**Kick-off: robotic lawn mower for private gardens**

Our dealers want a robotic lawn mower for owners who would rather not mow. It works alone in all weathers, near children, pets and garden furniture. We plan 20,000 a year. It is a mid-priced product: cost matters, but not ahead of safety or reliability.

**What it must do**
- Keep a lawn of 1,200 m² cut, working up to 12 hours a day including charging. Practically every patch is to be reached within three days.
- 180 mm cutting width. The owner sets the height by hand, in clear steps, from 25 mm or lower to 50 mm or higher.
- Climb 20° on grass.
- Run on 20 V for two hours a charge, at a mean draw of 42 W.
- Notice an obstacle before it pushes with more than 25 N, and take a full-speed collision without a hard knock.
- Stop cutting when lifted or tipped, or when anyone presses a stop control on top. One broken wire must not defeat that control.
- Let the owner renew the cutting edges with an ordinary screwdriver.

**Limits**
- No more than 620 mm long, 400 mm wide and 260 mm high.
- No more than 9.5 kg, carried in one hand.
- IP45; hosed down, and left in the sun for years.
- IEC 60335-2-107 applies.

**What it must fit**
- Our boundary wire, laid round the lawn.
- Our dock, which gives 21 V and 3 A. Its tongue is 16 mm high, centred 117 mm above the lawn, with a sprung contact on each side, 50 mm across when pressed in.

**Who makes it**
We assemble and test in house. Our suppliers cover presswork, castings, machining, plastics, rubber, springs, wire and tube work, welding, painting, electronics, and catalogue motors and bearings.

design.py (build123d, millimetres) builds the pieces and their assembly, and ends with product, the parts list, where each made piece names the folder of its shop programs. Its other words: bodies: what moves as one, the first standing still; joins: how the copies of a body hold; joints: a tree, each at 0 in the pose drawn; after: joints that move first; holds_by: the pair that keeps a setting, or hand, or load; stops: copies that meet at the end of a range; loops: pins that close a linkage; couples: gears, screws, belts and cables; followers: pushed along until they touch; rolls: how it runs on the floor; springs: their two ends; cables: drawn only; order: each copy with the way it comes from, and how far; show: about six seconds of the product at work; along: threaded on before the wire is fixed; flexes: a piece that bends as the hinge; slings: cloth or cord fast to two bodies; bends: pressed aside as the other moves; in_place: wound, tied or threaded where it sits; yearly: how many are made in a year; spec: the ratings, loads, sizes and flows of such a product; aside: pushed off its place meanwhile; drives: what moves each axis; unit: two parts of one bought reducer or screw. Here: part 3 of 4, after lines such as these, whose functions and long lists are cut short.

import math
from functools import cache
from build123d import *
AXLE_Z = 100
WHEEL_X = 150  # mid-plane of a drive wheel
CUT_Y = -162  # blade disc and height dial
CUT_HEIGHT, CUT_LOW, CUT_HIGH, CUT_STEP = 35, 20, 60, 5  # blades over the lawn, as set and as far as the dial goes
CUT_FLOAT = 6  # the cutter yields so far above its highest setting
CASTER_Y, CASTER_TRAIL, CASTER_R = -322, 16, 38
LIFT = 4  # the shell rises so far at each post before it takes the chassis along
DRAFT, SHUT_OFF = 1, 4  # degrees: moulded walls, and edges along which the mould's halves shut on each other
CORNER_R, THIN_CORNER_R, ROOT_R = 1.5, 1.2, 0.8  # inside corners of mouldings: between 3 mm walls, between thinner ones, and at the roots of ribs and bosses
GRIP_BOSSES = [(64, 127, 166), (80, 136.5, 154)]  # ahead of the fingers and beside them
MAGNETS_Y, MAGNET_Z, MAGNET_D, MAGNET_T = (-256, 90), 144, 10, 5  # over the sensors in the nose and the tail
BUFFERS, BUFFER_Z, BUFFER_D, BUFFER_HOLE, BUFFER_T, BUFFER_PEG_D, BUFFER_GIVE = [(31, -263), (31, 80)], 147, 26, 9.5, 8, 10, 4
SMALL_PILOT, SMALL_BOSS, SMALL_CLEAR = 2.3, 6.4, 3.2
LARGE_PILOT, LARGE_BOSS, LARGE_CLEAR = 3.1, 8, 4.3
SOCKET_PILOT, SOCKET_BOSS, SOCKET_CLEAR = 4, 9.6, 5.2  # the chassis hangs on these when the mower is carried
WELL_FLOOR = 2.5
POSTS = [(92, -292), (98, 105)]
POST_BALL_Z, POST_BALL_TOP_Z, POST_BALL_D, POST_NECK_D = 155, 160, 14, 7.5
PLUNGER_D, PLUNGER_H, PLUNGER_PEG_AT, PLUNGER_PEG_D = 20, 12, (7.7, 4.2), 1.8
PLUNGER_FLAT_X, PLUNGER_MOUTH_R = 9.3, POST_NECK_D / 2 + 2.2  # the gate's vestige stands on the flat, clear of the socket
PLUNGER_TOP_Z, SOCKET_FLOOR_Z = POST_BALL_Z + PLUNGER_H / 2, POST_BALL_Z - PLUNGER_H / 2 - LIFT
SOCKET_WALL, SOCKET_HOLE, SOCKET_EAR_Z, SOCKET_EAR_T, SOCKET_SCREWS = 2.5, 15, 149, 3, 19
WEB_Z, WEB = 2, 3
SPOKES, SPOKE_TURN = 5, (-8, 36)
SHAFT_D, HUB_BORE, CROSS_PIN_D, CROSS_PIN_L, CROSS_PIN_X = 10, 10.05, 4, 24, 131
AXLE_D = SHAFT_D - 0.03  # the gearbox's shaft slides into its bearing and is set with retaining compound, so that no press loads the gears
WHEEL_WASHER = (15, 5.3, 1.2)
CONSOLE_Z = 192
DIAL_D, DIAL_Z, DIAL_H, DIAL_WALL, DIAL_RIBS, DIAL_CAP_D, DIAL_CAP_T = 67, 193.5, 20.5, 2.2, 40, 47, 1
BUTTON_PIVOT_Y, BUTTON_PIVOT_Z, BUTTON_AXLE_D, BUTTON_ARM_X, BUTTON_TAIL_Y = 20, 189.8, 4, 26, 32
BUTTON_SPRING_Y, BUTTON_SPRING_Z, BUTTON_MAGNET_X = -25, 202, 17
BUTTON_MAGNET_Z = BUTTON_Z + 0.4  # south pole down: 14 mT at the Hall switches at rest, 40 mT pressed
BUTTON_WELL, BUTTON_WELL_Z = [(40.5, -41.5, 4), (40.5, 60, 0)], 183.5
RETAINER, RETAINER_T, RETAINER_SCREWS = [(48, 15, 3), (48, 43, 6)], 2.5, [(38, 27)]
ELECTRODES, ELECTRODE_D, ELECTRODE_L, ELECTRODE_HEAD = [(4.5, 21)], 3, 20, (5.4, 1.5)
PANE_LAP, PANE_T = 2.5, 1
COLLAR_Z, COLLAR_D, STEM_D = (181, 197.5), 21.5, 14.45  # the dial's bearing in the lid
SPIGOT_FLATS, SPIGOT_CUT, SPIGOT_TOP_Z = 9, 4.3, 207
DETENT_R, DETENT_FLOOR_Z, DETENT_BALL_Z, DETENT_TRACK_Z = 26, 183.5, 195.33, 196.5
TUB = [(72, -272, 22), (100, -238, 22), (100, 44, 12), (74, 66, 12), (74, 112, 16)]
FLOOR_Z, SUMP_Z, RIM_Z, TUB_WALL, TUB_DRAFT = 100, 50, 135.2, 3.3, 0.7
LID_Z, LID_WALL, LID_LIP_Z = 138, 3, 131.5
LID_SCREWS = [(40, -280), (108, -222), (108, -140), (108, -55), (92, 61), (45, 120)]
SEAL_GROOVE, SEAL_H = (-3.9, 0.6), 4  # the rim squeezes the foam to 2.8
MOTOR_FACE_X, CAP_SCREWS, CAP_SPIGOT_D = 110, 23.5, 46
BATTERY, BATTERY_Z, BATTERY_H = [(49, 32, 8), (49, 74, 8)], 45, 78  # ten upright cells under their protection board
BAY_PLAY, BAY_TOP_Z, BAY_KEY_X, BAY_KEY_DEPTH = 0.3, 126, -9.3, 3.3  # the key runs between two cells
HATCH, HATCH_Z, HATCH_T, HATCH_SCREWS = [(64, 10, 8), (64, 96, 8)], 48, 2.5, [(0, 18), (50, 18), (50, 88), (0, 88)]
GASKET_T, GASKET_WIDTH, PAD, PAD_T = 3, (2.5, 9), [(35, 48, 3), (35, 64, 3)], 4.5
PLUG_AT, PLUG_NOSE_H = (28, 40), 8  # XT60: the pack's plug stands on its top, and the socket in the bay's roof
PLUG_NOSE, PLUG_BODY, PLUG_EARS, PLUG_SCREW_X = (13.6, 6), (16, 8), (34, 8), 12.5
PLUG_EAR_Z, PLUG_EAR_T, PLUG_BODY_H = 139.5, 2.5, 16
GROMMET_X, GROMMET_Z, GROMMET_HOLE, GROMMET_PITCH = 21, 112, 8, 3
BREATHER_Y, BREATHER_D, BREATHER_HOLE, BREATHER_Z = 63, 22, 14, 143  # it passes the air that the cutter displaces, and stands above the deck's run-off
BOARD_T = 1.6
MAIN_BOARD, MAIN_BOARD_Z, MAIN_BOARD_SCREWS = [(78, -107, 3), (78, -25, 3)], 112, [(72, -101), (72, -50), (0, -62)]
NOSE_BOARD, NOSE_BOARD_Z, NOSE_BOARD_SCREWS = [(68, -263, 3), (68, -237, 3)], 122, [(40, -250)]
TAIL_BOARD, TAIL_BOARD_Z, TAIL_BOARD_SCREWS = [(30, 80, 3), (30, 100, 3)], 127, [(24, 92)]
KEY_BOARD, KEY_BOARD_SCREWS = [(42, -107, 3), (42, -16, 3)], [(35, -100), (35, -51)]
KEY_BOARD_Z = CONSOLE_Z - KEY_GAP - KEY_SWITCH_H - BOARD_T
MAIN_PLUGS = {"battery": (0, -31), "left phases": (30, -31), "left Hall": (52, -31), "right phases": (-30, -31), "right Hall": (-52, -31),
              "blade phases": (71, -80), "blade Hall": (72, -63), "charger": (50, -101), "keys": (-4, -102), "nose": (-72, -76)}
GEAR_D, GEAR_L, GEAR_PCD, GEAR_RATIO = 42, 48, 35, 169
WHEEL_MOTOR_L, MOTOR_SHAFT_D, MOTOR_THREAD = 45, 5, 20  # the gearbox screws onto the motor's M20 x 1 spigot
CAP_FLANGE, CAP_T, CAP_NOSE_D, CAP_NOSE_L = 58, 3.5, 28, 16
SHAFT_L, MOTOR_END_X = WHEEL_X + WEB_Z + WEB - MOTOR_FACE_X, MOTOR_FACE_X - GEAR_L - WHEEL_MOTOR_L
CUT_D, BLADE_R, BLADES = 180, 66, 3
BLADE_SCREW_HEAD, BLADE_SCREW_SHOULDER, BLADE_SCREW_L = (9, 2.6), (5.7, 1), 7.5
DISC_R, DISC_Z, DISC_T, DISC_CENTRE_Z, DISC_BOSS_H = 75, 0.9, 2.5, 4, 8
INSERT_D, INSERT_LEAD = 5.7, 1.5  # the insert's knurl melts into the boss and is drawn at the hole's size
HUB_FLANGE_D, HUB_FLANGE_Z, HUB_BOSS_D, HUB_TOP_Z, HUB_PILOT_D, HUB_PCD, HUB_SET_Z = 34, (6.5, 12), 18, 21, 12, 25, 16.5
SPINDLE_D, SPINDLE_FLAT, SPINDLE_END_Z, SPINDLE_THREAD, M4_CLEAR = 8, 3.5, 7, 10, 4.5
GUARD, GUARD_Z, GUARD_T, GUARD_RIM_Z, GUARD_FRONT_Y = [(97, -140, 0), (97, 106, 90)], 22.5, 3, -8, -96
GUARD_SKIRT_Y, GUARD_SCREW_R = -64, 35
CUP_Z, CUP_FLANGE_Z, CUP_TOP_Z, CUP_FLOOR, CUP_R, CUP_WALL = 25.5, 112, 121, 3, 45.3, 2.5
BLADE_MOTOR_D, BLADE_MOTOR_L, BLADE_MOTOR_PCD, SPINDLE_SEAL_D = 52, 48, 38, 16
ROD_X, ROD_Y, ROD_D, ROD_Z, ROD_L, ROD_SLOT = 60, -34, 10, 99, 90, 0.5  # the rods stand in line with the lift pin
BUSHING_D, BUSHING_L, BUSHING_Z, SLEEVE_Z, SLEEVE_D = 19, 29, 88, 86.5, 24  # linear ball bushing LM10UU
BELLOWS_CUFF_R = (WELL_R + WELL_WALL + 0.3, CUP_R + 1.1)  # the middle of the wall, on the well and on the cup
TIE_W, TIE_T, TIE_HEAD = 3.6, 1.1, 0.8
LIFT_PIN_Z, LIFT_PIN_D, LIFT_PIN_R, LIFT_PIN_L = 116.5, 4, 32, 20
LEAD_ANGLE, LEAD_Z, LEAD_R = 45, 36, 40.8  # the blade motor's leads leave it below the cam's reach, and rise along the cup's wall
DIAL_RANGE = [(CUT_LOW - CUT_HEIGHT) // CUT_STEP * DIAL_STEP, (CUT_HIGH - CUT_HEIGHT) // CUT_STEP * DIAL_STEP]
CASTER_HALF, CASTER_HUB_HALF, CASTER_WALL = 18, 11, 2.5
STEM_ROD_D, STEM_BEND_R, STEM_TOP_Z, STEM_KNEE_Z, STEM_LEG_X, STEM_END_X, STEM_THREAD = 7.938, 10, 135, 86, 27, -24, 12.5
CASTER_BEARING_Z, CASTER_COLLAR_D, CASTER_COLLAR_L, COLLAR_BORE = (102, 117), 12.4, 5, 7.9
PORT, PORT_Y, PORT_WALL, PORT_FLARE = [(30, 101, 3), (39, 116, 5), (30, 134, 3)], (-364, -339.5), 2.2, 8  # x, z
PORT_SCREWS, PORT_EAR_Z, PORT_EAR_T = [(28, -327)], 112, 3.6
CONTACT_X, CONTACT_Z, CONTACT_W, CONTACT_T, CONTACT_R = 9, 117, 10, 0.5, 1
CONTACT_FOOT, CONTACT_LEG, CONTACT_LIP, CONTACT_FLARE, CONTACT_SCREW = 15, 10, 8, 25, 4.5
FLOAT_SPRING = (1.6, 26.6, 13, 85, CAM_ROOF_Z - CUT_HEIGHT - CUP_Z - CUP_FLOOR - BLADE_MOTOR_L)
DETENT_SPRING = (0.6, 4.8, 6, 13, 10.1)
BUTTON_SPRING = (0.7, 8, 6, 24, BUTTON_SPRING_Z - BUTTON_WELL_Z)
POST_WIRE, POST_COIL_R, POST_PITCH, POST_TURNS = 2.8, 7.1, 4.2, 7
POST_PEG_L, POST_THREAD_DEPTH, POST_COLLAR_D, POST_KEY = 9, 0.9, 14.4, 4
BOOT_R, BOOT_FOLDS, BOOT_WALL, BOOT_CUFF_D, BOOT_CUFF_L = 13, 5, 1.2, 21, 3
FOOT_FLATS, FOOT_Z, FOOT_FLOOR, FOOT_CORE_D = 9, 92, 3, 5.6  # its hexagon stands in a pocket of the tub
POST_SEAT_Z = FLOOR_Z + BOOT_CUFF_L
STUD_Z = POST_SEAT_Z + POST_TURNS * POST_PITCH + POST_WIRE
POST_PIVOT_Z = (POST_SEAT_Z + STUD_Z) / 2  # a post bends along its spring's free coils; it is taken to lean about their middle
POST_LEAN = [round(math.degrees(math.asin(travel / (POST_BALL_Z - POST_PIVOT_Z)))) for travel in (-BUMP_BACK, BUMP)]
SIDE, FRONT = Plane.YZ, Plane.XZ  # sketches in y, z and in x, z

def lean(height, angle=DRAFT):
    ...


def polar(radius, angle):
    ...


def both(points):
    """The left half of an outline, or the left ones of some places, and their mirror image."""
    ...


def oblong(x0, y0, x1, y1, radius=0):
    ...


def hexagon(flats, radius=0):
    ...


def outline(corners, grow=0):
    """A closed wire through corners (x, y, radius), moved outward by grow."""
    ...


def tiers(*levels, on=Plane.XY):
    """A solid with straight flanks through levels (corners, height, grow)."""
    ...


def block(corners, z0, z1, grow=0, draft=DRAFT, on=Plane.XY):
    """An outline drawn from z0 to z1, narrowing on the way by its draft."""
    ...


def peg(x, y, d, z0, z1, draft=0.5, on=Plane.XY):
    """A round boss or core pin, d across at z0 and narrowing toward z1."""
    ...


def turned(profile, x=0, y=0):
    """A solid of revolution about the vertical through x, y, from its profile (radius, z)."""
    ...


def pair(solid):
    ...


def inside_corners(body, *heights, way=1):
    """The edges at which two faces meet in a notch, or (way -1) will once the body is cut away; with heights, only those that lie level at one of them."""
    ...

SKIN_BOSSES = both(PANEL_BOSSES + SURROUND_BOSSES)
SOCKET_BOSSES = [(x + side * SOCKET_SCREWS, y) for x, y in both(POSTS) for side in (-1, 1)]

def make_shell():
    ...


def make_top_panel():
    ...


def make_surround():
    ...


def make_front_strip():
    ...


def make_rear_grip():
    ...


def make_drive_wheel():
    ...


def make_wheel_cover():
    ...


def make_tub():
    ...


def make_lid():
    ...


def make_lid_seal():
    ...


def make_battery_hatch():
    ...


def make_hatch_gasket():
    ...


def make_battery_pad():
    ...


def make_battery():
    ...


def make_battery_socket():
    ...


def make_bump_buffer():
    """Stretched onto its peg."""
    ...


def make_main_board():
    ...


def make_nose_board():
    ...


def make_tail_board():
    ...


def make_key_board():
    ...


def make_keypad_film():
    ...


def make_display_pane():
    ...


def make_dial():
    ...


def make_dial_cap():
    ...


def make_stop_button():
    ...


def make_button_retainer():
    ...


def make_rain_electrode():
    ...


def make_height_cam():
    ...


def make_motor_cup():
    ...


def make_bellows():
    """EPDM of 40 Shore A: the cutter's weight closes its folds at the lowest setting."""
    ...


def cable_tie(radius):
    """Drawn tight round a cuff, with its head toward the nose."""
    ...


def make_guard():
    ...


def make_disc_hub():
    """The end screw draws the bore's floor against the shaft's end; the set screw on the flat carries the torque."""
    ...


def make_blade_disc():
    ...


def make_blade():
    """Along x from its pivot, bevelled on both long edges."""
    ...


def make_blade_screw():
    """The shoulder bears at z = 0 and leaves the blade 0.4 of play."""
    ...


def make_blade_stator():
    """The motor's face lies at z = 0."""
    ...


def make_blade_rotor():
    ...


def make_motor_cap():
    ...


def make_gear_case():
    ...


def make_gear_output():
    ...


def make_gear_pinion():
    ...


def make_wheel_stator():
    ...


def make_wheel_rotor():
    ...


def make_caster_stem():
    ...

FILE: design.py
def make_caster_half():
    r, half, wall, bore = CASTER_R, CASTER_HALF, CASTER_WALL, STEM_ROD_D / 2 + 0.12
    with BuildPart() as wheel:
        with BuildSketch(Plane.XZ):
            add(Face(outline([(bore, 0, 0), (bore + 2.8, 0, 0), (bore + 3, CASTER_HUB_HALF - wall, 0), (13, CASTER_HUB_HALF - wall, 4), (23, half - wall, 4),
                              (r - wall - 1.5, half - wall, 9.5), (r - wall, 0, 0), (r, 0, 0), (r - 1.7, half, 12), (22, half, 6),
                              (12, CASTER_HUB_HALF, 2), (bore + 0.1, CASTER_HUB_HALF, 0)])))
        revolve(axis=Axis.Z)
        # Half a tongue and half a rebate locate the like half for welding
        for z, start, span, mode in ((-1.2, 3, 174, Mode.ADD), (1.3, 180, 180, Mode.SUBTRACT)):
            inner, outer = (r - wall, r - wall + 1) if mode == Mode.ADD else (r - wall - 1, r - wall + 1.05)
            with BuildSketch(Plane.XZ.rotated((0, 0, start))):
                Polygon((inner, 0), (outer, 0), (outer - 0.05, z), (inner + 0.05, z), align=None)
            revolve(axis=Axis.Z, revolution_arc=span, mode=mode)
    return wheel.part


def make_caster_collar():
    with BuildPart() as collar:
        with BuildSketch():
            Circle(CASTER_COLLAR_D / 2)
            Circle(COLLAR_BORE / 2, mode=Mode.SUBTRACT)
        extrude(amount=CASTER_COLLAR_L)
        chamfer(collar.edges().filter_by(GeomType.CIRCLE), 0.3)
    return collar.part


# ======== Charging port

def make_charging_port():
    mouth, back = -PORT_Y[0], -PORT_Y[1]
    with BuildPart() as port:
        add(block(both(PORT), mouth, back, 0, PORT_FLARE, FRONT))
        inset = PORT_WALL + lean(mouth - back - 2.5, PORT_FLARE)
        throat = [(x, z, inset + CORNER_R) for x, z, _ in PORT]
        add(tiers((both(PORT), mouth, -PORT_WALL), (both(throat), back + 2.5, -inset), on=FRONT), mode=Mode.SUBTRACT)
        fillet(inside_corners(port), THIN_CORNER_R)
        # Slotted ears, bosses of the contacts and holes for their leads
        (x, y), screw = PORT_SCREWS[0], CONTACT_X + CONTACT_SCREW
        ear = block(oblong(x - 4.4, PORT_EAR_Z, x + 4, PORT_EAR_Z + PORT_EAR_T), back + 1, -y - 4, 0, 0.5, FRONT)
        slot = [(x - 1.6, y - 1.6, 1.5), (x + 1.6, y - 1.6, 1.5), (x + 1.7, y + 6, 0), (x - 1.7, y + 6, 0)]
        add(pair(ear - block(slot, PORT_EAR_Z - 1, PORT_EAR_Z + 5, 0, 0)))
        add(pair(peg(screw, CONTACT_Z, SMALL_BOSS, back + 1, back - 5, 1, FRONT)))
        add([*pair(peg(screw, CONTACT_Z, SMALL_PILOT, back + 3, back - 6, 0, FRONT)), *pair(peg(GROMMET_X, CONTACT_Z, 3, back + 3, back - 0.1, 0, FRONT))], mode=Mode.SUBTRACT)
    return port.part


def make_charging_contact():
    """The foot lies on z = 0, along x."""
    t, r = CONTACT_T, CONTACT_R
    with BuildPart() as contact:
        with BuildSketch(Plane.XZ):
            with BuildLine():
                foot = Line((0, t / 2), (CONTACT_FOOT, t / 2))
                knee = JernArc(foot @ 1, foot % 1, r + t / 2, 90)
                leg = Line(knee @ 1, knee @ 1 + (knee % 1) * CONTACT_LEG)
                flare = JernArc(leg @ 1, leg % 1, r + t / 2, -CONTACT_FLARE)
                Line(flare @ 1, flare @ 1 + (flare % 1) * CONTACT_LIP)
            trace(line_width=t)
        extrude(amount=CONTACT_W / 2, both=True)
        with Locations((CONTACT_SCREW, 0)):
            Cylinder(SMALL_CLEAR / 2, 4 * t, mode=Mode.SUBTRACT)
        with Locations((GROMMET_X - CONTACT_X, 0)):
            Cylinder(0.8, 4 * t, mode=Mode.SUBTRACT)  # the lead is soldered in here
    return contact.part


# ======== Shell posts, about z

def post_coil(radius, wire, start, turns):
    """Wire along the post spring's helix, from so many turns after its lower end."""
    path = Helix(POST_PITCH, turns * POST_PITCH, radius, (0, 0, POST_SEAT_Z + POST_WIRE / 2 + start * POST_PITCH)).rotate(Axis.Z, 360 * start)
    return Solid.sweep(Face(Wire.make_circle(wire / 2, Plane(path @ 0, z_dir=path % 0))), path, is_frenet=True)


def make_post_spring():
    with BuildPart() as spring:
        add(post_coil(POST_COIL_R, POST_WIRE, 0, POST_TURNS))
    return spring.part


def post_thread():
    """The foot's peg: the spring's end coils are screwed into its round thread, and grip its root. The flats lie on the mould's parting."""
    root, tip = POST_COIL_R - POST_WIRE / 2 + 0.02, POST_SEAT_Z + POST_PEG_L
    crest = root + POST_THREAD_DEPTH
    with BuildPart() as thread:
        add(turned([(0, POST_SEAT_Z), (crest, POST_SEAT_Z), (crest, tip - 1.5), (root - 0.4, tip), (0, tip)]))
        add(block(oblong(-2 * crest, -root - 0.15, 2 * crest, root + 0.15), POST_SEAT_Z - 1, tip + 1, 0, 0), mode=Mode.INTERSECT)
        for k in range(3):
            add(post_coil(root + POST_WIRE / 2 + 0.05, POST_WIRE + 0.1, k - 0.75, 1), mode=Mode.SUBTRACT)
    return thread.part


def stud_bore(below=0):
    """A hexagon, by which a key holds the stud."""
    return block(hexagon(POST_KEY), POST_BALL_TOP_Z, STUD_Z - POST_PEG_L - below, 0.03, -0.5)


def foot_bores(beyond=0):
    """The screw's pilot from below, and the core from above."""
    return [peg(0, 0, LARGE_PILOT + 0.1 + 2 * lean(beyond, 0.6), FOOT_Z - beyond, POST_SEAT_Z, 0.6),
            peg(0, 0, FOOT_CORE_D + 2 * lean(beyond, 1), POST_SEAT_Z + POST_PEG_L + beyond, POST_SEAT_Z, 1)]


def make_post_foot():
    with BuildPart() as foot:
        with BuildSketch(Plane.XZ):
            Polygon((0, FLOOR_Z), (BOOT_CUFF_D / 2 - 2, FLOOR_Z), (BOOT_CUFF_D / 2, FLOOR_Z + 0.1), (BOOT_CUFF_D / 2, POST_SEAT_Z - 0.2),
                    (BOOT_CUFF_D / 2 - 2, POST_SEAT_Z), (0, POST_SEAT_Z), align=None)
        revolve(axis=Axis.Z)
        stem = tiers(*((hexagon(FOOT_FLATS, 0.6), z, grow) for z, grow in ((FLOOR_Z, 0), (FOOT_Z + 1.5, -0.05), (FOOT_Z, -1))))
        add([stem, post_thread()])
        add(foot_bores(), mode=Mode.SUBTRACT)
    return foot.part

def make_post_stud():
    """All of it passes through the socket's hole."""
    collar, neck = POST_COLLAR_D / 2, POST_NECK_D / 2
    with BuildPart() as stud:
        with BuildSketch(Plane.XZ):
            Polygon((0, STUD_Z), (collar, STUD_Z), (collar, STUD_Z + BOOT_CUFF_L + 0.5), (neck + 1, STUD_Z + BOOT_CUFF_L + 1),
                    (neck, STUD_Z + BOOT_CUFF_L + 3), (neck, POST_BALL_Z), (0, POST_BALL_Z), align=None)
        revolve(axis=Axis.Z)
        with Locations((0, 0, POST_BALL_Z)):
            Sphere(POST_BALL_D / 2)
        split(bisect_by=Plane.XY.offset(POST_BALL_TOP_Z), keep=Keep.BOTTOM)
        add(post_thread().rotate(Axis((0, 0, POST_PIVOT_Z), (1, 0, 0)), 180))
        add(stud_bore(), mode=Mode.SUBTRACT)
    return stud.part


def boot_inside():
    foot, stud, low, high = BOOT_CUFF_D / 2 - 0.6, POST_COLLAR_D / 2 - 0.5, POST_SEAT_Z + 1, STUD_Z - 1
    folds = [(BOOT_R - BOOT_WALL if k % 2 else foot - 0.6, low + (high - low) * k / (2 * BOOT_FOLDS)) for k in range(1, 2 * BOOT_FOLDS + 1)]
    return [(foot, FLOOR_Z + 0.3), (foot, low), *folds, (stud, STUD_Z + 1), (stud, STUD_Z + BOOT_CUFF_L + 0.4)]


def make_post_boot():
    inside = boot_inside()
    with BuildPart() as boot:
        with BuildSketch(Plane.XZ):
            Polygon(*((r + BOOT_WALL * 1.3, z) for r, z in inside), *inside[::-1], align=None)
        revolve(axis=Axis.Z)
    return boot.part


def make_plunger_half():
    """Two like halves close round the stud's ball, and the socket keeps them shut. The ball pushes at their middle, so they can't cock."""
    r, h, mouth = PLUNGER_D / 2, PLUNGER_H / 2, PLUNGER_MOUTH_R - 0.5
    x, z = PLUNGER_PEG_AT
    with BuildPart() as half:
        with BuildSketch(Plane.XZ):
            Polygon((mouth, 0), (mouth, h - 1.3), (PLUNGER_MOUTH_R, h), (r - 0.4, h), (r, h - 0.4), (r, 0), align=None)
            mirror(about=Plane.XZ)
            Circle(POST_BALL_D / 2 + 0.08, mode=Mode.SUBTRACT)
        revolve(axis=Axis.Z, revolution_arc=180)
        split(bisect_by=Plane(origin=(PLUNGER_FLAT_X, 0, 0), z_dir=(*polar(1, DRAFT), 0)), keep=Keep.BOTTOM)
        for side in (-1, 1):
            add(peg(x, side * z, PLUNGER_PEG_D, 0, 2, 0, FRONT))
            add(peg(-x, side * z, PLUNGER_PEG_D - 0.04, 0, -2.4, 0, FRONT), mode=Mode.SUBTRACT)
    return half.part


def make_post_socket():
    """The plunger slides in it by the lift; then the floor takes the chassis along."""
    bore, under, top = PLUNGER_D / 2 + 0.08, SOCKET_FLOOR_Z - SOCKET_WALL, PLUNGER_TOP_Z + 2
    with BuildPart() as socket:
        with BuildSketch(Plane.XY.offset(SOCKET_EAR_Z)):
            SlotCenterToCenter(2 * SOCKET_SCREWS - 2, 13)
            with GridLocations(2 * SOCKET_SCREWS, 1, 2, 1):
                Circle(SOCKET_CLEAR / 2, mode=Mode.SUBTRACT)
        extrude(amount=SOCKET_EAR_T)
        add([peg(0, 0, 2 * (bore + SOCKET_WALL) + 0.3, SOCKET_EAR_Z, z, DRAFT) for z in (under, top)])
        wide = bore + lean(top - SOCKET_FLOOR_Z, 0.5)
        add(turned([(0, top), (wide + 0.5, top), (wide, top - 0.6), (bore, SOCKET_FLOOR_Z), (SOCKET_HOLE / 2, SOCKET_FLOOR_Z), (SOCKET_HOLE / 2 + 0.6, under), (0, under)]),
            mode=Mode.SUBTRACT)
    return socket.part


# ======== Springs and standard parts

def tube(outside, inside, length):
    with BuildPart() as part:
        with BuildSketch():
            Circle(outside / 2)
            Circle(inside / 2, mode=Mode.SUBTRACT)
        extrude(amount=length)
    return part.part


def coil(wire, outside, coils, free, fitted):
    return tube(outside, outside - 2 * wire, fitted)


def make_float_spring():
    return coil(*FLOAT_SPRING)


def make_detent_spring():
    return coil(*DETENT_SPRING)


def make_button_spring():
    return coil(*BUTTON_SPRING)


def screw(d, length, head, height, point=0.12):
    """A pan head with its recess; point: the tip's length in diameters."""
    with BuildPart() as part:
        add(turned([(0, -length), (d * (0.1 if point > 0.5 else 0.38), -length), (d / 2, point * d - length), (d / 2, 0), (head / 2, 0),
                    (head / 2, height / 2), (head / 3, height), (0, height)]))
        with BuildSketch(Plane.XY.offset(height)):
            Rectangle(d, d / 4)
            Rectangle(d / 4, d)
        extrude(amount=-height / 2, mode=Mode.SUBTRACT)
    return part.part


def pin(d, length):
    with BuildPart() as part:
        Cylinder(d / 2, length, align=(Align.CENTER, Align.CENTER, Align.MIN))
        chamfer(part.edges().filter_by(GeomType.CIRCLE), min(d, length) / 12)
    return part.part


def bearing(bore, outside, width):
    """Inner ring, and outer ring with its seals."""
    race = bore + 0.32 * (outside - bore)
    outer = [(race / 2 + 0.05, 0.4), (outside / 2 - 1.7, 0.4), (outside / 2 - 1.7, 0), (outside / 2 - 0.3, 0), (outside / 2, 0.3)]
    return tube(race, bore, width), turned(outer + [(r, width - z) for r, z in outer[::-1]])


def make_ball_bushing():
    r, bore = BUSHING_D / 2, ROD_D / 2 + 0.015
    return turned([(bore, 0.5), (bore + 0.5, 0), (r - 0.3, 0), (r, 0.3), (r, BUSHING_L - 0.3), (r - 0.3, BUSHING_L), (bore + 0.5, BUSHING_L), (bore, BUSHING_L - 0.5)])


def shaft_seal(bore, outside, width):
    """Its rubber jacket is 0.25 over its seat."""
    r = outside / 2 + 0.125
    return turned([(bore / 2, width / 2), (bore / 2 + 1, 0.5), (r - 1.6, 0.5), (r - 1.6, 0), (r, 0), (r, width), (bore / 2, width)])


def make_blade_insert():
    return turned([(2.1, 0), (INSERT_D / 2, 0), (INSERT_D / 2, -DISC_BOSS_H), (2, -DISC_BOSS_H), (2, -INSERT_LEAD), (2.1, -INSERT_LEAD)])


def make_lock_nut():
    with BuildPart() as nut:
        with BuildSketch():
            RegularPolygon(6.5, 6, major_radius=False)
        extrude(amount=6.8)
        add(turned([(0, 6.8), (6.1, 6.8), (5.2, 9.2), (0, 9.2)]))
        add(turned([(0, 0), (6.3, 0), (7.6, 0.8), (7.6, 9.2), (0, 9.2)]), mode=Mode.INTERSECT)
        Cylinder(8 / 2, 30, mode=Mode.SUBTRACT)
    return nut.part


def make_set_screw():
    with BuildPart() as part:
        add(turned([(0, -5), (1.55, -5), (2, -4.5), (2, 0), (0, 0)]))
        with BuildSketch():
            RegularPolygon(1, 6, major_radius=False)
        extrude(amount=-2, mode=Mode.SUBTRACT)
    return part.part


def make_grommet():
    r, wall = GROMMET_HOLE / 2, TUB_WALL - 2 * lean(GROMMET_Z - FLOOR_Z, TUB_DRAFT)
    with BuildPart() as grommet:
        add(turned([(0, wall / 2 + 1.5), (r + 1.5, wall / 2 + 1.5), (r + 1.5, wall / 2), (r + 0.15, wall / 2), (r + 0.15, -wall / 2), (r + 0.5, -wall / 2),
                    (r - 0.5, -wall / 2 - 2.5), (0, -wall / 2 - 2.5)]))
        with GridLocations(GROMMET_PITCH, 1, 2, 1):
            Cylinder(1, 4 * wall, mode=Mode.SUBTRACT)
    return grommet.part


# ======== Places

def along_axle(side, x, turn=0):
    """z outward along the drive axle on that side."""
    return Plane(origin=(side * x, 0, AXLE_Z), x_dir=(0, side, 0), z_dir=(side, 0, 0)).location * Rot(0, 0, turn)


def upward(x, y, z):
    """A screw that is driven from below."""
    return Pos(x, y, z) * Rot(180, 0, 0)


def ring(radius, count, start=0):
    return [polar(radius, start + 360 * k / count) for k in range(count)]


def copies(name, *numbers):
    return [f"{name}-{k}" for k in (range(1, numbers[0] + 1) if len(numbers) == 1 else range(numbers[0], numbers[1] + 1))]


SIDES = (1, -1)
DIAL_AT, CUTTER_AT, CASTER_AT = Pos(0, CUT_Y, 0), Pos(0, CUT_Y, CUT_HEIGHT), Pos(0, CASTER_Y, 0)
MOTOR_Z = CUT_HEIGHT + CUP_Z + CUP_FLOOR
CASTER_AXLE = Plane(origin=(0, CASTER_Y + CASTER_TRAIL, CASTER_R), x_dir=(0, 1, 0), z_dir=(1, 0, 0)).location
CONTACT_AT = [Plane(origin=(side * CONTACT_X, PORT_Y[1] - 2.5, CONTACT_Z), x_dir=(side, 0, 0), z_dir=(0, -1, 0)).location for side in SIDES]
BLADE_AT = [CUTTER_AT * Rot(0, 0, 360 / BLADES * k) * Pos(BLADE_R, 0, 0) for k in range(BLADES)]
CAP_CORNERS = [(a * CAP_SCREWS, b * CAP_SCREWS) for a in SIDES for b in SIDES]

if __name__ == "__main__":
    wheel, cover, cap, pinion = make_drive_wheel(), make_wheel_cover(), make_motor_cap(), make_gear_pinion()
    gear_case, gear_output, wheel_stator, wheel_rotor = make_gear_case(), make_gear_output(), make_wheel_stator(), make_wheel_rotor()
    blade, blade_screw, half, collar, contact = make_blade(), make_blade_screw(), make_caster_half(), make_caster_collar(), make_charging_contact()
    stud, boot, socket, post_spring, electrode = make_post_stud(), make_post_boot(), make_post_socket(), make_post_spring(), make_rain_electrode()
    case_screw, board_screw = screw(3.9, 13, 7.4, 3.2, 0.8), screw(2.9, 9.5, 5.5, 2.4, 0.8)
    contact_screw, gear_screw, m4_screw, m5_screw = screw(2.9, 6.5, 5.5, 2.4, 0.8), screw(3, 10, 5.6, 2.4), screw(4, 10, 8, 3.1), screw(5, 12, 9.5, 3.7)
    (axle_inner, axle_outer), (swivel_inner, swivel_outer) = bearing(10, 22, 6), bearing(8, 22, 7)
    axle_seal, cap_ring, cross_pin, wheel_washer = shaft_seal(AXLE_D, 22, 6), Torus(24, 1), tube(CROSS_PIN_D, 2.4, CROSS_PIN_L), tube(*WHEEL_WASHER)
    rod, insert, nut, button_magnet, disc_screw = pin(ROD_D, ROD_L), make_blade_insert(), make_lock_nut(), pin(6, 3), screw(4, 8, 8, 3.1)
    plunger, foot, foot_screw = make_plunger_half(), make_post_foot(), screw(3.9, 16, 7.4, 3.2, 0.8)
    buffer, shell_magnet, bushing, socket_screw = make_bump_buffer(), pin(MAGNET_D, MAGNET_T), make_ball_bushing(), screw(4.8, 13, 9.1, 4, 0.8)
    assembly = Compound(children=[
        Location() * make_tub(),  # Tub-1
        Location() * make_lid(),  # Lid-1
        Pos(0, 0, LID_Z - SEAL_H) * make_lid_seal(),  # Lid seal-1
        *[Pos(x, y, LID_Z + LID_WALL) * case_screw for x, y in both(LID_SCREWS)],  # Lid screw
        Location() * make_shell(),  # Shell-1
        Location() * make_top_panel(),  # Top panel-1
        Location() * make_surround(),  # Surround-1
        Location() * make_front_strip(),  # Front strip-1
        Location() * make_rear_grip(),  # Rear grip-1
        *[upward(x, y, z - WELL_FLOOR) * board_screw for x, y, z in SKIN_BOSSES],  # Cover screw
        *[upward(x, y, z - WELL_FLOOR) * case_screw for x, y, z in both(GRIP_BOSSES)],  # Grip screw
        *[Pos(0, y, MAGNET_Z) * shell_magnet for y in MAGNETS_Y],  # Shell magnet
        *[Pos(x, y, BUFFER_Z) * buffer for x, y in both(BUFFERS)],  # Bump buffer
        *[Pos(x, y) * socket for x, y in both(POSTS)],  # Post socket
        *[upward(x, y, SOCKET_EAR_Z) * socket_screw for x, y in SOCKET_BOSSES],  # Socket screw
        *[Pos(x, y) * stud for x, y in both(POSTS)],  # Post stud
        *[Pos(x, y) * boot for x, y in both(POSTS)],  # Post boot
        *[Pos(x, y) * post_spring for x, y in both(POSTS)],  # Post spring
        *[Pos(x, y, POST_BALL_Z) * Rot(0, 0, turn) * plunger for x, y in both(POSTS) for turn in (0, 180)],  # Plunger half
        *[Pos(x, y) * foot for x, y in both(POSTS)],  # Post foot
        *[upward(x, y, FOOT_Z - FOOT_FLOOR) * foot_screw for x, y in both(POSTS)],  # Foot screw
        *[along_axle(side, WHEEL_X, turn) * wheel for side, turn in zip(SIDES, SPOKE_TURN)],  # Drive wheel
        *[along_axle(side, WHEEL_X, turn) * cover for side, turn in zip(SIDES, SPOKE_TURN)],  # Wheel cover
        *[along_axle(side, WHEEL_X + WEB_Z + WEB) * wheel_washer for side in SIDES],  # Wheel washer
        *[along_axle(side, WHEEL_X + WEB_Z + WEB + WHEEL_WASHER[2]) * m5_screw for side in SIDES],  # Wheel screw
        *[along_axle(side, CROSS_PIN_X, turn) * Rot(0, 90, 0) * Pos(0, 0, -CROSS_PIN_L / 2) * cross_pin for side, turn in zip(SIDES, SPOKE_TURN)],  # Cross pin
        *[along_axle(side, MOTOR_FACE_X) * cap for side in SIDES],  # Motor cap
        *[along_axle(side, MOTOR_FACE_X - 0.8) * cap_ring for side in SIDES],  # Cap O-ring
        *[along_axle(side, MOTOR_FACE_X + CAP_T) * Pos(*at) * case_screw for side in SIDES for at in CAP_CORNERS],  # Cap screw
        *[along_axle(side, MOTOR_FACE_X + CAP_T) * axle_outer for side in SIDES],  # Axle bearing outer
        *[along_axle(side, MOTOR_FACE_X + CAP_T) * axle_inner for side in SIDES],  # Axle bearing inner
        *[along_axle(side, MOTOR_FACE_X + CAP_T + 6) * axle_seal for side in SIDES],  # Axle seal
        *[along_axle(side, MOTOR_FACE_X) * gear_case for side in SIDES],  # Gear case
        *[along_axle(side, MOTOR_FACE_X, turn) * gear_output for side, turn in zip(SIDES, SPOKE_TURN)],  # Gear output
        *[along_axle(side, MOTOR_FACE_X) * pinion for side in SIDES],  # Gear pinion
        *[along_axle(side, MOTOR_FACE_X) * wheel_stator for side in SIDES],  # Wheel stator
        *[along_axle(side, MOTOR_FACE_X) * wheel_rotor for side in SIDES],  # Wheel rotor
        *[along_axle(side, MOTOR_FACE_X + CAP_T) * Pos(*at) * gear_screw for side in SIDES for at in ring(GEAR_PCD / 2, 4)],  # Gear screw
        *[Pos(side * ROD_X, CUT_Y + ROD_Y, ROD_Z) * rod for side in SIDES],  # Guide rod
        *[CUTTER_AT * Pos(side * ROD_X, ROD_Y, BUSHING_Z) * bushing for side in SIDES],  # Ball bushing
        DIAL_AT * make_bellows(),  # Bellows-1
        DIAL_AT * Pos(0, 0, FLOOR_Z + 2) * cable_tie(BELLOWS_CUFF_R[0]),  # Well tie-1
        CUTTER_AT * Pos(0, 0, CUP_FLANGE_Z - TIE_W - TIE_HEAD) * cable_tie(BELLOWS_CUFF_R[1]),  # Cup tie-1
        CUTTER_AT * make_motor_cup(),  # Motor cup-1
        CUTTER_AT * Pos(0, -LIFT_PIN_R, LIFT_PIN_Z) * Rot(90, 0, 0) * pin(LIFT_PIN_D, LIFT_PIN_L),  # Lift pin-1
        Pos(0, CUT_Y, MOTOR_Z) * make_blade_stator(),  # Blade stator-1
        Pos(0, CUT_Y, MOTOR_Z) * make_blade_rotor(),  # Blade rotor-1
        *[CUTTER_AT * upward(*at, CUP_Z) * m4_screw for at in ring(BLADE_MOTOR_PCD / 2, 4, 45)],  # Motor screw
        CUTTER_AT * Pos(0, 0, HUB_TOP_Z + 0.5) * shaft_seal(SPINDLE_D, SPINDLE_SEAL_D, 5),  # Spindle seal-1
        Pos(0, CUT_Y, MOTOR_Z + BLADE_MOTOR_L) * make_float_spring(),  # Float spring-1
        CUTTER_AT * make_guard(),  # Guard-1
        *[CUTTER_AT * upward(*at, GUARD_Z) * case_screw for at in ring(GUARD_SCREW_R, 4)],  # Guard screw
        CUTTER_AT * make_disc_hub(),  # Disc hub-1
        CUTTER_AT * Pos(SPINDLE_FLAT + 5, 0, HUB_SET_Z) * Rot(0, 90, 0) * make_set_screw(),  # Set screw-1
        CUTTER_AT * upward(0, 0, DISC_CENTRE_Z) * m4_screw,  # Spindle screw-1
        CUTTER_AT * make_blade_disc(),  # Blade disc-1
        *[CUTTER_AT * upward(*at, DISC_CENTRE_Z) * disc_screw for at in ring(HUB_PCD / 2, BLADES, 60)],  # Disc screw
        *[at * upward(0, 0, DISC_Z) * insert for at in BLADE_AT],  # Blade insert
        *[at * blade for at in BLADE_AT],  # Blade
        *[at * upward(0, 0, DISC_Z) * blade_screw for at in BLADE_AT],  # Blade screw
        DIAL_AT * make_height_cam(),  # Height cam-1
        DIAL_AT * make_dial(),  # Dial-1
        DIAL_AT * Pos(0, 0, SPIGOT_TOP_Z + 2.5) * case_screw,  # Dial screw-1
        DIAL_AT * Pos(0, 0, DIAL_Z + DIAL_H - DIAL_CAP_T) * make_dial_cap(),  # Dial cap-1
        DIAL_AT * Pos(0, 0, COLLAR_Z[1] - 1.6) * Torus(8, 1),  # Dial O-ring-1
        DIAL_AT * Pos(0, DETENT_R, DETENT_BALL_Z) * Sphere(2.5),  # Detent ball-1
        DIAL_AT * Pos(0, DETENT_R, DETENT_FLOOR_Z) * make_detent_spring(),  # Detent spring-1
        Location() * make_stop_button(),  # Stop button-1
        *[Pos(side * BUTTON_MAGNET_X, BUTTON_SPRING_Y, BUTTON_MAGNET_Z) * button_magnet for side in SIDES],  # Button magnet
        Pos(0, BUTTON_SPRING_Y, BUTTON_WELL_Z) * make_button_spring(),  # Button spring-1
        Pos(0, 0, CONSOLE_Z) * make_button_retainer(),  # Button retainer-1
        *[Pos(x, y, CONSOLE_Z + RETAINER_T) * board_screw for x, y in both(RETAINER_SCREWS)],  # Retainer screw
        *[Pos(x, y, CONSOLE_Z + RETAINER_T) * electrode for x, y in both(ELECTRODES)],  # Rain electrode
        Pos(0, BREATHER_Y, BREATHER_Z + 0.15) * Cylinder(BREATHER_D / 2, 0.3),  # Breather-1
        Pos(0, 0, CONSOLE_Z - PANE_T) * make_display_pane(),  # Display pane-1
        Pos(0, 0, CONSOLE_Z) * make_keypad_film(),  # Keypad film-1
        Pos(0, 0, KEY_BOARD_Z) * make_key_board(),  # Key board-1
        *[upward(x, y, KEY_BOARD_Z) * board_screw for x, y in both(KEY_BOARD_SCREWS)],  # Key board screw
        Pos(0, 0, TAIL_BOARD_Z) * make_tail_board(),  # Tail board-1
        *[upward(x, y, TAIL_BOARD_Z) * board_screw for x, y in both(TAIL_BOARD_SCREWS)],  # Tail board screw
        Pos(0, 0, MAIN_BOARD_Z) * make_main_board(),  # Main board-1
        *[Pos(x, y, MAIN_BOARD_Z + BOARD_T) * board_screw for x, y in both(MAIN_BOARD_SCREWS)],  # Main board screw
        Pos(0, 0, NOSE_BOARD_Z) * make_nose_board(),  # Nose board-1
        *[Pos(x, y, NOSE_BOARD_Z + BOARD_T) * board_screw for x, y in both(NOSE_BOARD_SCREWS)],  # Nose board screw
        Pos(0, 0, BATTERY_Z) * make_battery(),  # Battery-1
        Pos(*PLUG_AT, PLUG_EAR_Z) * make_battery_socket(),  # Battery socket-1
        *[Pos(*PLUG_AT, PLUG_EAR_Z) * Pos(side * PLUG_SCREW_X, 0, PLUG_EAR_T) * board_screw for side in SIDES],  # Plug screw
        Pos(0, 0, BAY_TOP_Z - PAD_T) * make_battery_pad(),  # Battery pad-1
        Pos(0, 0, HATCH_Z) * make_hatch_gasket(),  # Hatch gasket-1
        Location() * make_battery_hatch(),  # Battery hatch-1
        *[upward(x, y, HATCH_Z - HATCH_T) * case_screw for x, y in both(HATCH_SCREWS)],  # Hatch screw
        Location() * make_charging_port(),  # Charging port-1
        *[Pos(x, y, PORT_EAR_Z + PORT_EAR_T) * board_screw for x, y in both(PORT_SCREWS)],  # Port screw
        *[at * contact for at in CONTACT_AT],  # Charging contact
        *[at * Pos(CONTACT_SCREW, 0, CONTACT_T) * contact_screw for at in CONTACT_AT],  # Contact screw
        Pos(GROMMET_X, TUB[0][1] + TUB_WALL / 2, GROMMET_Z) * Rot(90, 0, 0) * make_grommet(),  # Grommet-1
        CASTER_AT * make_caster_stem(),  # Caster stem-1
        *[CASTER_AT * Pos(0, 0, z) * swivel_outer for z in CASTER_BEARING_Z],  # Swivel bearing outer
        *[CASTER_AT * Pos(0, 0, z) * swivel_inner for z in CASTER_BEARING_Z],  # Swivel bearing inner
        CASTER_AT * Pos(0, 0, CASTER_BEARING_Z[0] + 7) * tube(11, 8.1, 8),  # Swivel spacer-1
        CASTER_AT * Pos(0, 0, CASTER_BEARING_Z[0] - CASTER_COLLAR_L) * collar,  # Caster collar-1
        CASTER_AXLE * Pos(0, 0, CASTER_HUB_HALF + 0.2) * collar,  # Caster collar-2
        *[CASTER_AXLE * Rot(turn, 0, 0) * half for turn in (0, 180)],  # Caster half
        CASTER_AXLE * upward(0, 0, -CASTER_HUB_HALF - 0.2) * tube(16, 8.4, 1.6),  # Caster washer-1
        CASTER_AT * Pos(0, 0, CASTER_BEARING_Z[1] + 7) * nut,  # Caster nut-1
        CASTER_AXLE * upward(0, 0, -CASTER_HUB_HALF - 0.2 - 1.6) * nut,  # Caster nut-2
    ])


def made(name, material, finish, **more):
    return {name: {"folder": name.lower().replace(" ", "_"), "material": material, "finish": finish, **more}}


def tapped(d, pitch, places, z0, z1):
    return [{"male": False, "d": d, "pitch": pitch, "from": [x, y, z0], "to": [x, y, z1]} for x, y in places]


def put(names, way, travel, **more):
    return {"put": [names] if isinstance(names, str) else names, "from": list(way), "travel": travel, **more}


def lead(d, colour, *points):
    """A cable through (body, x, y, z, direction); the body is the chassis unless it is named."""
    through = [p if isinstance(p[0], str) else ("chassis", *p) for p in points]
    return {"d": d, "finish": f"{colour} rubber", "through": [[body, [round(v, 1) for v in at], list(way)] for body, *at, way in through]}


def plug(name, way, aside=0):
    """Where a lead meets its plug on the main board."""
    x, y = MAIN_PLUGS[name]
    return x + aside, y, MAIN_BOARD_Z + BOARD_T, way


def wheel_lead(d, name, side, y):
    """Out of the motor's end cap, so that it follows the motor through the tub's wall, and over an arch to the board."""
    rise, to = Vector(side * (MOTOR_END_X - 3.3 * d), y), Vector(MAIN_PLUGS[name])
    return lead(d, "black", (side * MOTOR_END_X, y, AXLE_Z + 4, (-side, 0, 0)), (rise.X, y, AXLE_Z + 4 + 3.3 * d, UP),
                (*tuple((rise + to) / 2)[:2], 145, [round(v, 2) for v in (to - rise).normalized()]), (to.X, to.Y, 126, DOWN), plug(name, DOWN))


def blade_lead(name, d, aside):
    """Out of the motor's side, up the cup's wall, through its slot and to the board over an arch that has slack for the cutter's whole travel."""
    out, (x, y) = (*(round(v, 2) for v in polar(1, LEAD_ANGLE)), 0), MAIN_PLUGS[name]
    at = lambda r, z, way: ("cutter", *(Vector(r, aside, CUT_HEIGHT + z).rotate(Axis.Z, LEAD_ANGLE) + (0, CUT_Y, 0)), way)
    return lead(d, "black", at(BLADE_MOTOR_D / 2, LEAD_Z, out), at(LEAD_R, LEAD_Z + 15, UP), at(LEAD_R, 109, UP), at(49, 122, (0.45, 0.45, 0.77)),
                (x - 16, y - 22, 174, (0.5, 0.85, 0)), (x - 1, y - 1, 140, (0.1, 0.15, -1)), plug(name, DOWN))


UP, DOWN, LEFT, RIGHT, FORE, AFT = (0, 0, 1), (0, 0, -1), (1, 0, 0), (-1, 0, 0), (0, -1, 0), (0, 1, 0)
BLACK, GREY = "#1d1d1f plastic", "#2f3032 plastic"
GEARBOX = f"planetary gearbox {GEAR_D} mm {GEAR_RATIO}:1, three stages, 8 N m"
WHEEL_MOTOR = "brushless motor 20 V 20 W 5900 rpm with Hall sensors, cogging torque at least 10 mN m"  # it holds the parked mower on 20 degrees
BLADE_MOTOR = "brushless motor 20 V 50 W 2800 rpm with Hall sensors and two 608 bearings"
LARGE_SCREWS = ["Lid screw", "Cap screw", "Guard screw", "Dial screw", "Hatch screw", "Grip screw"]
SMALL_SCREWS = ["Cover screw", "Retainer screw", "Key board screw", "Main board screw", "Nose board screw", "Tail board screw", "Port screw", "Plug screw"]
DRIVE_SIDES = [(1, "left", LEFT), (2, "right", RIGHT)]
LIFTS = {1: "nose lift", 2: "tail lift", 3: "right tail lift", 4: "right nose lift"}
SEATED = dict.fromkeys(["bump", *LIFTS.values()], 0)
LID_PATH = [(0, 0, 10), (0, 6, 0), (0, 0, 90)]
CUTTER = ["Motor cup-1", "Lift pin-1", "Blade stator-1", "Spindle seal-1", *copies("Ball bushing", 2), *copies("Motor screw", 4)]

product = {
    "name": "Robotic lawn mower, 20 V, 180 mm cut",
    "yearly": 20000,
    "pieces": {
        **made("Shell", "ASA", BLACK), **made("Top panel", "ASA", "#b4b5b7 paint"), **made("Surround", "ASA", "#161617 plastic"),
        **made("Front strip", "PC", "#34363a plastic"), **made("Rear grip", "ASA", BLACK),
        **made("Tub", "PP-GF30", BLACK), **made("Lid", "PC-ABS", "#161617 plastic"), **made("Lid seal", "foam", "black rubber"),
        **made("Battery hatch", "ASA", BLACK), **made("Hatch gasket", "foam", "black rubber"), **made("Battery pad", "foam", "black rubber"),
        **made("Drive wheel", "PP-GF30", BLACK), **made("Wheel cover", "ASA", GREY), **made("Motor cap", "PA6-GF30", BLACK),
        **made("Motor cup", "PA6-GF30", BLACK), **made("Bellows", "rubber EPDM", "black rubber"), **made("Guard", "PP-GF30", BLACK),
        **made("Disc hub", "aluminium 6061-T6", "aluminium", threads=[*tapped(4, 0.7, ring(HUB_PCD / 2, BLADES, 60), *HUB_FLANGE_Z),
               {"male": False, "d": 4, "pitch": 0.7, "from": [SPINDLE_D / 2, 0, HUB_SET_Z], "to": [HUB_BOSS_D / 2, 0, HUB_SET_Z]}]),
        **made("Blade disc", "PA6-GF30", BLACK), **made("Blade", "stainless steel 420", "stainless steel"),
        **made("Blade screw", "bolt steel 23MnB4", "zinc steel", threads=[{"male": True, "d": 4, "pitch": 0.7, "from": [0, 0, -1], "to": [0, 0, -BLADE_SCREW_L]}]),
        **made("Height cam", "acetal (POM)", "white plastic"), **made("Dial", "ASA", "#77787a plastic"), **made("Dial cap", "PC", "#161617 plastic"),
        **made("Stop button", "ASA", "#d8141c plastic"), **made("Button retainer", "ASA", "#161617 plastic"),
        **made("Rain electrode", "stainless steel 304", "stainless steel"), **made("Keypad film", "PET", "#0e0e10 plastic", flexible=True), **made("Display pane", "PC", "clear"),
        **made("Main board", "FR4", "green"), **made("Nose board", "FR4", "green"), **made("Tail board", "FR4", "green"), **made("Key board", "FR4", "green"),
        **made("Charging port", "ASA", BLACK), **made("Charging contact", "phosphor bronze", "nickel"),
        **made("Caster stem", "mild steel S235", "zinc steel", threads=[
            {"male": True, "d": 8, "pitch": 1.25, "from": [0, 0, STEM_TOP_Z], "to": [0, 0, STEM_TOP_Z - STEM_THREAD]},
            {"male": True, "d": 8, "pitch": 1.25, "from": [STEM_END_X, CASTER_TRAIL, CASTER_R], "to": [STEM_END_X + STEM_THREAD, CASTER_TRAIL, CASTER_R]}]),
        **made("Caster half", "PA6", BLACK), **made("Caster collar", "cold-heading steel C10C", "zinc steel"),
        **made("Post stud", "acetal (POM)", "black plastic"), **made("Post foot", "acetal (POM)", "black plastic"), **made("Plunger half", "acetal (POM)", "black plastic"),
        **made("Post socket", "PA6", "black plastic"), **made("Post boot", "rubber EPDM", "black rubber"), **made("Bump buffer", "foam", "black rubber"),
        **made("Post spring", "stainless spring steel 301", "stainless steel"),
        **{k: v for name in ("Float spring", "Detent spring", "Button spring") for k, v in made(name, "stainless steel 304", "stainless steel").items()},
        "Gear case": {"bought": GEARBOX, "material": "steel", "finish": "steel", "grams": 350,
                      "threads": [*tapped(3, 0.5, ring(GEAR_PCD / 2, 4), 0, -8.5), *tapped(MOTOR_THREAD, 1, [(0, 0)], -GEAR_L, 7 - GEAR_L)]},
        "Gear pinion": {"bought": GEARBOX, "material": "steel", "finish": "steel", "grams": 4},
        "Gear output": {"bought": GEARBOX, "material": "steel", "finish": "steel", "grams": 95, "threads": tapped(5, 0.8, [(0, 0)], SHAFT_L, SHAFT_L - 12)},
        "Wheel stator": {"bought": WHEEL_MOTOR, "material": "steel", "finish": "zinc steel", "grams": 250,
                         "threads": [{"male": True, "d": MOTOR_THREAD, "pitch": 1, "from": [0, 0, -GEAR_L], "to": [0, 0, 5 - GEAR_L]}]},
        "Wheel rotor": {"bought": WHEEL_MOTOR, "material": "steel", "finish": "steel", "grams": 90},
        "Blade stator": {"bought": BLADE_MOTOR, "material": "steel", "finish": "zinc steel", "grams": 480, "threads": tapped(4, 0.7, ring(BLADE_MOTOR_PCD / 2, 4, 45), 0, 8.5)},

        "Blade rotor": {"bought": BLADE_MOTOR, "material": "steel", "finish": "steel", "grams": 130,
                        "threads": tapped(4, 0.7, [(0, 0)], *(SPINDLE_END_Z - CUP_Z - CUP_FLOOR + z for z in (0, SPINDLE_THREAD)))},
        "Battery": {"bought": "lithium-ion battery pack 20 V 6.0 Ah, 5S2P 18650 of 3.0 Ah, with protection board, thermistor, XT60 plug and pull strap", "material": "ABS", "finish": "#2a5cc0 plastic", "grams": 600},
        "Battery socket": {"bought": "XT60 panel socket 30 A, angled, with a signal pin, two holes 25 apart", "material": "PA6", "finish": "yellow plastic", "grams": 8},
        "Guide rod": {"bought": "hardened and ground shaft 10 h6 x 90", "material": "steel", "finish": "steel", "grams": 55.5},
        "Ball bushing": {"bought": "linear ball bushing LM10UU, 10 x 19 x 29", "material": "steel", "finish": "steel", "grams": 30},
        **{name: {"bought": "cable tie 3.6 x 370", "material": "PA6", "finish": "black plastic", "grams": 1.5} for name in ("Well tie", "Cup tie")},
        "Swivel spacer": {"bought": "spacer sleeve for 608 bearings 8.1 x 11 x 8", "material": "steel", "finish": "zinc steel", "grams": 2.7},
        "Cross pin": {"bought": "slotted spring pin ISO 8752 4 x 24 A2", "material": "stainless steel 304", "finish": "stainless steel", "grams": 1.4},
        "Lift pin": {"bought": "half-length grooved pin ISO 8745 4 x 20", "material": "steel", "finish": "steel", "grams": 2},
        "Blade insert": {"bought": "knurled brass heat-set insert M4 x 8 with lead-in, for a 5.7 hole", "material": "brass", "finish": "brass", "grams": 1,
                         "threads": tapped(4, 0.7, [(0, 0)], -INSERT_LEAD, -DISC_BOSS_H)},
        **{name: {"bought": f"pan head sealing screw M{d} x 10 A2, with O-ring and locking patch", "material": "stainless steel 304", "finish": "stainless steel",
                  "grams": grams, "threads": [{"male": True, "d": d, "pitch": pitch, "from": [0, 0, 0], "to": [0, 0, -10]}]}
           for name, d, pitch, grams in (("Gear screw", 3, 0.5, 0.9), ("Motor screw", 4, 0.7, 1.8))},
        "Axle seal": {"bought": "rotary shaft seal 10 x 22 x 6 NBR", "material": "rubber NBR", "finish": "black rubber", "grams": 3},
        "Spindle seal": {"bought": "rotary shaft seal 8 x 16 x 5 NBR", "material": "rubber NBR", "finish": "black rubber", "grams": 1.5},
        "Breather": {"bought": f"vent {BREATHER_D} mm, a water-repellent mesh on a self-adhesive PET ring, 250 L/min at 70 mbar, tight to 0.5 m of water",
                     "material": "PET", "finish": "white plastic", "grams": 0.1},
        "Grommet": {"bought": "two-wire rubber grommet for an 8 mm hole", "material": "rubber EPDM", "finish": "black rubber", "grams": 0.5},
        "Axle bearing outer": {"bought": "BEARING 6900"}, "Axle bearing inner": {"bought": "BEARING 6900"},
        **{f"Swivel bearing {ring}": {"bought": "ball bearing 608-2RS, 8 x 22 x 7", "material": "steel", "finish": "steel", "grams": grams}
           for ring, grams in (("outer", 9), ("inner", 3))},
        "Cap O-ring": {"bought": "ORING 46x2"}, "Dial O-ring": {"bought": "ORING 14x2"}, "Detent ball": {"bought": "BALL 5", "material": "stainless steel 420"},
        "Shell magnet": {"bought": "MAGNET 10x5"}, "Button magnet": {"bought": "MAGNET 6x3"},
        "Set screw": {"bought": "ISO4026 M4x5"}, "Caster nut": {"bought": "ISO7040 M8"},
        "Wheel washer": {"bought": "large washer ISO 7093 M5 A2, 5.3 x 15 x 1.2", "material": "stainless steel 304", "finish": "stainless steel", "grams": 1.5},
        "Caster washer": {"bought": "ISO7089 M8"}, "Wheel screw": {"bought": "ISO7045 M5x12"}, "Spindle screw": {"bought": "ISO7045 M4x10"},
        "Disc screw": {"bought": "ISO7045 M4x8"}, "Contact screw": {"bought": "TAPPING 2.9x6.5"}, "Foot screw": {"bought": "TAPPING 3.9x16"},
        "Socket screw": {"bought": "TAPPING 4.8x13"},
        **{name: {"bought": "TAPPING 3.9x13"} for name in LARGE_SCREWS}, **{name: {"bought": "TAPPING 2.9x9.5"} for name in SMALL_SCREWS},
    },
    "bodies": {
        "chassis": ["Tub-1"],
        "shell": ["Shell-1", "Top panel-1", "Surround-1", "Front strip-1", "Rear grip-1", *copies("Shell magnet", 2), *copies("Cover screw", len(SKIN_BOSSES)),
                  *copies("Grip screw", 4), *copies("Post socket", 4), *copies("Socket screw", 8)],
        **{f"post {k}": [f"Post stud-{k}", f"Post spring-{k}"] for k in (1, 2, 3, 4)},
        **{f"plunger {k}": copies("Plunger half", 2 * k - 1, 2 * k) for k in (1, 2, 3, 4)},
        **{f"{side} wheel": [f"{name}-{k}" for name in ("Drive wheel", "Wheel cover", "Wheel washer", "Wheel screw", "Cross pin", "Gear output", "Axle bearing inner")]
           for k, side, _ in DRIVE_SIDES},
        **{f"{side} rotor": [f"Wheel rotor-{k}", f"Gear pinion-{k}"] for k, side, _ in DRIVE_SIDES},
        "cutter": [*CUTTER, "Cup tie-1", "Guard-1", *copies("Guard screw", 4)],
        "disc": ["Blade disc-1", "Disc hub-1", "Set screw-1", "Spindle screw-1", "Blade rotor-1", *copies("Disc screw", 3), *copies("Blade insert", 3), *copies("Blade screw", 3)],
        **{f"blade {k}": [f"Blade-{k}"] for k in (1, 2, 3)},
        "dial": ["Dial-1", "Height cam-1", "Dial screw-1", "Dial cap-1"],
        "detent": ["Detent ball-1"],
        "button": ["Stop button-1", *copies("Button magnet", 2)],
        "caster fork": ["Caster stem-1", "Swivel spacer-1", "Caster washer-1", *copies("Caster collar", 2), *copies("Caster nut", 2), *copies("Swivel bearing inner", 2)],
        "caster wheel": copies("Caster half", 2),
    },
    "joins": [
        ["Front strip-1", "Surround-1", "glue"], ["Keypad film-1", "Lid-1", "glue"], ["Dial cap-1", "Dial-1", "glue"],
        ["Breather-1", "Lid-1", "glue"], ["Battery pad-1", "Battery-1", "glue"], ["Hatch gasket-1", "Battery hatch-1", "glue"], ["Lid seal-1", "Lid-1", "glue"], ["Display pane-1", "Lid-1", "glue"],
        ["Bellows-1", "Tub-1", "press"], ["Well tie-1", "Bellows-1", "clamp"], ["Cup tie-1", "Bellows-1", "clamp"], ["Guide rod-1", "Tub-1", "press"],
        ["Grommet-1", "Tub-1", "press"], ["Lift pin-1", "Motor cup-1", "press"], ["Spindle seal-1", "Motor cup-1", "press"], ["Caster half-1", "Caster half-2", "weld"],
        *[join for k in (1, 2, 3, 4) for join in (
            [f"Post spring-{k}", f"Post foot-{k}", "press"], [f"Post spring-{k}", f"Post stud-{k}", "press"], [*copies("Plunger half", 2 * k - 1, 2 * k), "press"],
            [f"Bump buffer-{k}", "Lid-1", "glue"])],
        *[[f"Blade insert-{k}", "Blade disc-1", "press"] for k in (1, 2, 3)],  # they are pressed in hot
        ["Set screw-1", "Disc hub-1", "glue"], ["Spindle screw-1", "Blade rotor-1", "glue"], *[[f"Wheel screw-{k}", f"Gear output-{k}", "glue"] for k in (1, 2)],
        *[join for k in (1, 2, 3) for join in ([f"Disc screw-{k}", "Disc hub-1", "glue"], [f"Blade screw-{k}", f"Blade insert-{k}", "glue"])],
        *[join for k in (1, 2) for join in (
            [f"Wheel cover-{k}", f"Drive wheel-{k}", "snap"], [f"Cross pin-{k}", f"Gear output-{k}", "press"], [f"Axle bearing inner-{k}", f"Gear output-{k}", "glue"],
            [f"Axle bearing outer-{k}", f"Motor cap-{k}", "press"], [f"Axle seal-{k}", f"Motor cap-{k}", "press"], [f"Ball bushing-{k}", "Motor cup-1", "press"],
            [f"Shell magnet-{k}", "Shell-1", "glue"], [f"Button magnet-{k}", "Stop button-1", "glue"], [f"Rain electrode-{k}", "Lid-1", "glue"], [f"Swivel bearing outer-{k}", "Tub-1", "press"],
            [f"Caster collar-{k}", "Caster stem-1", "crimp"], [f"Gear pinion-{k}", f"Wheel rotor-{k}", "glue"])],
    ],
    "joints": [
        *[{"name": f"{side} {what}", "type": "hinge", "on": "chassis", "moves": f"{side} {what}", "at": [way[0] * x, 0, AXLE_Z], "axis": LEFT}
          for what, x in (("wheel", WHEEL_X), ("rotor", MOTOR_FACE_X - GEAR_L)) for _, side, way in DRIVE_SIDES],
        {"name": "caster swivel", "type": "hinge", "on": "chassis", "moves": "caster fork", "at": [0, CASTER_Y, CASTER_BEARING_Z[1]], "axis": UP},
        {"name": "caster roll", "type": "hinge", "on": "caster fork", "moves": "caster wheel", "at": [0, CASTER_Y + CASTER_TRAIL, CASTER_R], "axis": LEFT},
        {"name": "height dial", "type": "hinge", "on": "chassis", "moves": "dial", "at": [0, CUT_Y, CONSOLE_Z], "axis": UP, "range": DIAL_RANGE,
         "holds_by": ["Detent ball-1", "Dial-1"]},
        {"name": "detent", "type": "slide", "on": "chassis", "moves": "detent", "at": [0, CUT_Y + DETENT_R, DETENT_BALL_Z], "axis": UP, "range": [-1.5, 0]},
        {"name": "cutting height", "type": "slide", "on": "chassis", "moves": "cutter", "at": [ROD_X, CUT_Y + ROD_Y, CUT_HEIGHT + BUSHING_Z], "axis": UP,
         "range": [CUT_LOW - CUT_HEIGHT, CUT_HIGH + CUT_FLOAT - CUT_HEIGHT]},
        {"name": "blade disc", "type": "hinge", "on": "cutter", "moves": "disc", "at": [0, CUT_Y, MOTOR_Z], "axis": DOWN},  # the way that tightens the end screw
        *[{"name": f"blade {k}", "type": "hinge", "on": "disc", "moves": f"blade {k}", "at": list(at.position), "axis": UP} for k, at in enumerate(BLADE_AT, 1)],
        {"name": "stop button", "type": "hinge", "on": "chassis", "moves": "button", "at": [0, BUTTON_PIVOT_Y, BUTTON_PIVOT_Z], "axis": LEFT, "range": [0, 4.4]},
        *[{"name": f"post {k}" if k > 1 else "bump", "type": "hinge", "on": "chassis", "moves": f"post {k}", "at": [x, y, POST_PIVOT_Z], "axis": RIGHT,
           "range": POST_LEAN, "flexes": f"Post spring-{k}", **({"after": dict.fromkeys(LIFTS.values(), 0)} if k == 1 else {})} for k, (x, y) in enumerate(both(POSTS), 1)],
        {"name": "shell seat", "type": "ball", "on": "post 1", "moves": "plunger 1", "at": [*POSTS[0], POST_BALL_Z], "axis": UP},
        {"name": "nose lift", "type": "slide", "on": "plunger 1", "moves": "shell", "at": [*POSTS[0], POST_BALL_Z], "axis": UP, "range": [0, LIFT], "holds_by": "hand",
         "after": {"bump": 0, "tail lift": 0, "right tail lift": 0}},
        # Wherever the shell is lifted, the chassis' weight draws the plunger down its socket
        *[{"name": LIFTS[k], "type": "slide", "on": "shell", "moves": f"plunger {k}", "at": [x, y, POST_BALL_Z], "axis": DOWN, "range": [0, LIFT], "holds_by": "load",
           **({"after": {"bump": 0, "nose lift": 0, "right nose lift": 0}} if k == 2 else {})} for k, (x, y) in enumerate(both(POSTS), 1) if k > 1],
    ],
    "loops": [{"between": [f"plunger {k}", f"post {k}"], "type": "ball", "at": [x, y, POST_BALL_Z], "axis": LEFT} for k, (x, y) in enumerate(both(POSTS), 1) if k > 1],
    "stops": [
        *[{"joint": "height dial", "at": end, "between": ["Dial-1", "Lid-1"]} for end in DIAL_RANGE],
        *[{"joint": "stop button", "at": end, "between": ["Stop button-1", "Lid-1"]} for end in (0, 4.4)],
        *[{"joint": "bump", "at": end, "between": ["Shell-1", "Bump buffer-1"]} for end in POST_LEAN],
        *[{"joint": LIFTS[k], "at": end, "between": [f"Plunger half-{2 * k}", other]} for k in LIFTS for end, other in ((0, "Shell-1"), (LIFT, f"Post socket-{k}"))],
    ],
    # The gearboxes' teeth and bearings are the bought units' own
    "couples": [{"follows": f"{side} rotor", "drive": f"{side} wheel", "ratio": GEAR_RATIO, "between": [f"Gear pinion-{k}", f"Gear output-{k}"], "unit": True}
                for k, side, _ in DRIVE_SIDES],
    "followers": [{"joint": "cutting height", "between": ["Lift pin-1", "Height cam-1"], "toward": -1},
                  {"joint": "detent", "between": ["Detent ball-1", "Dial-1"], "toward": 1}],
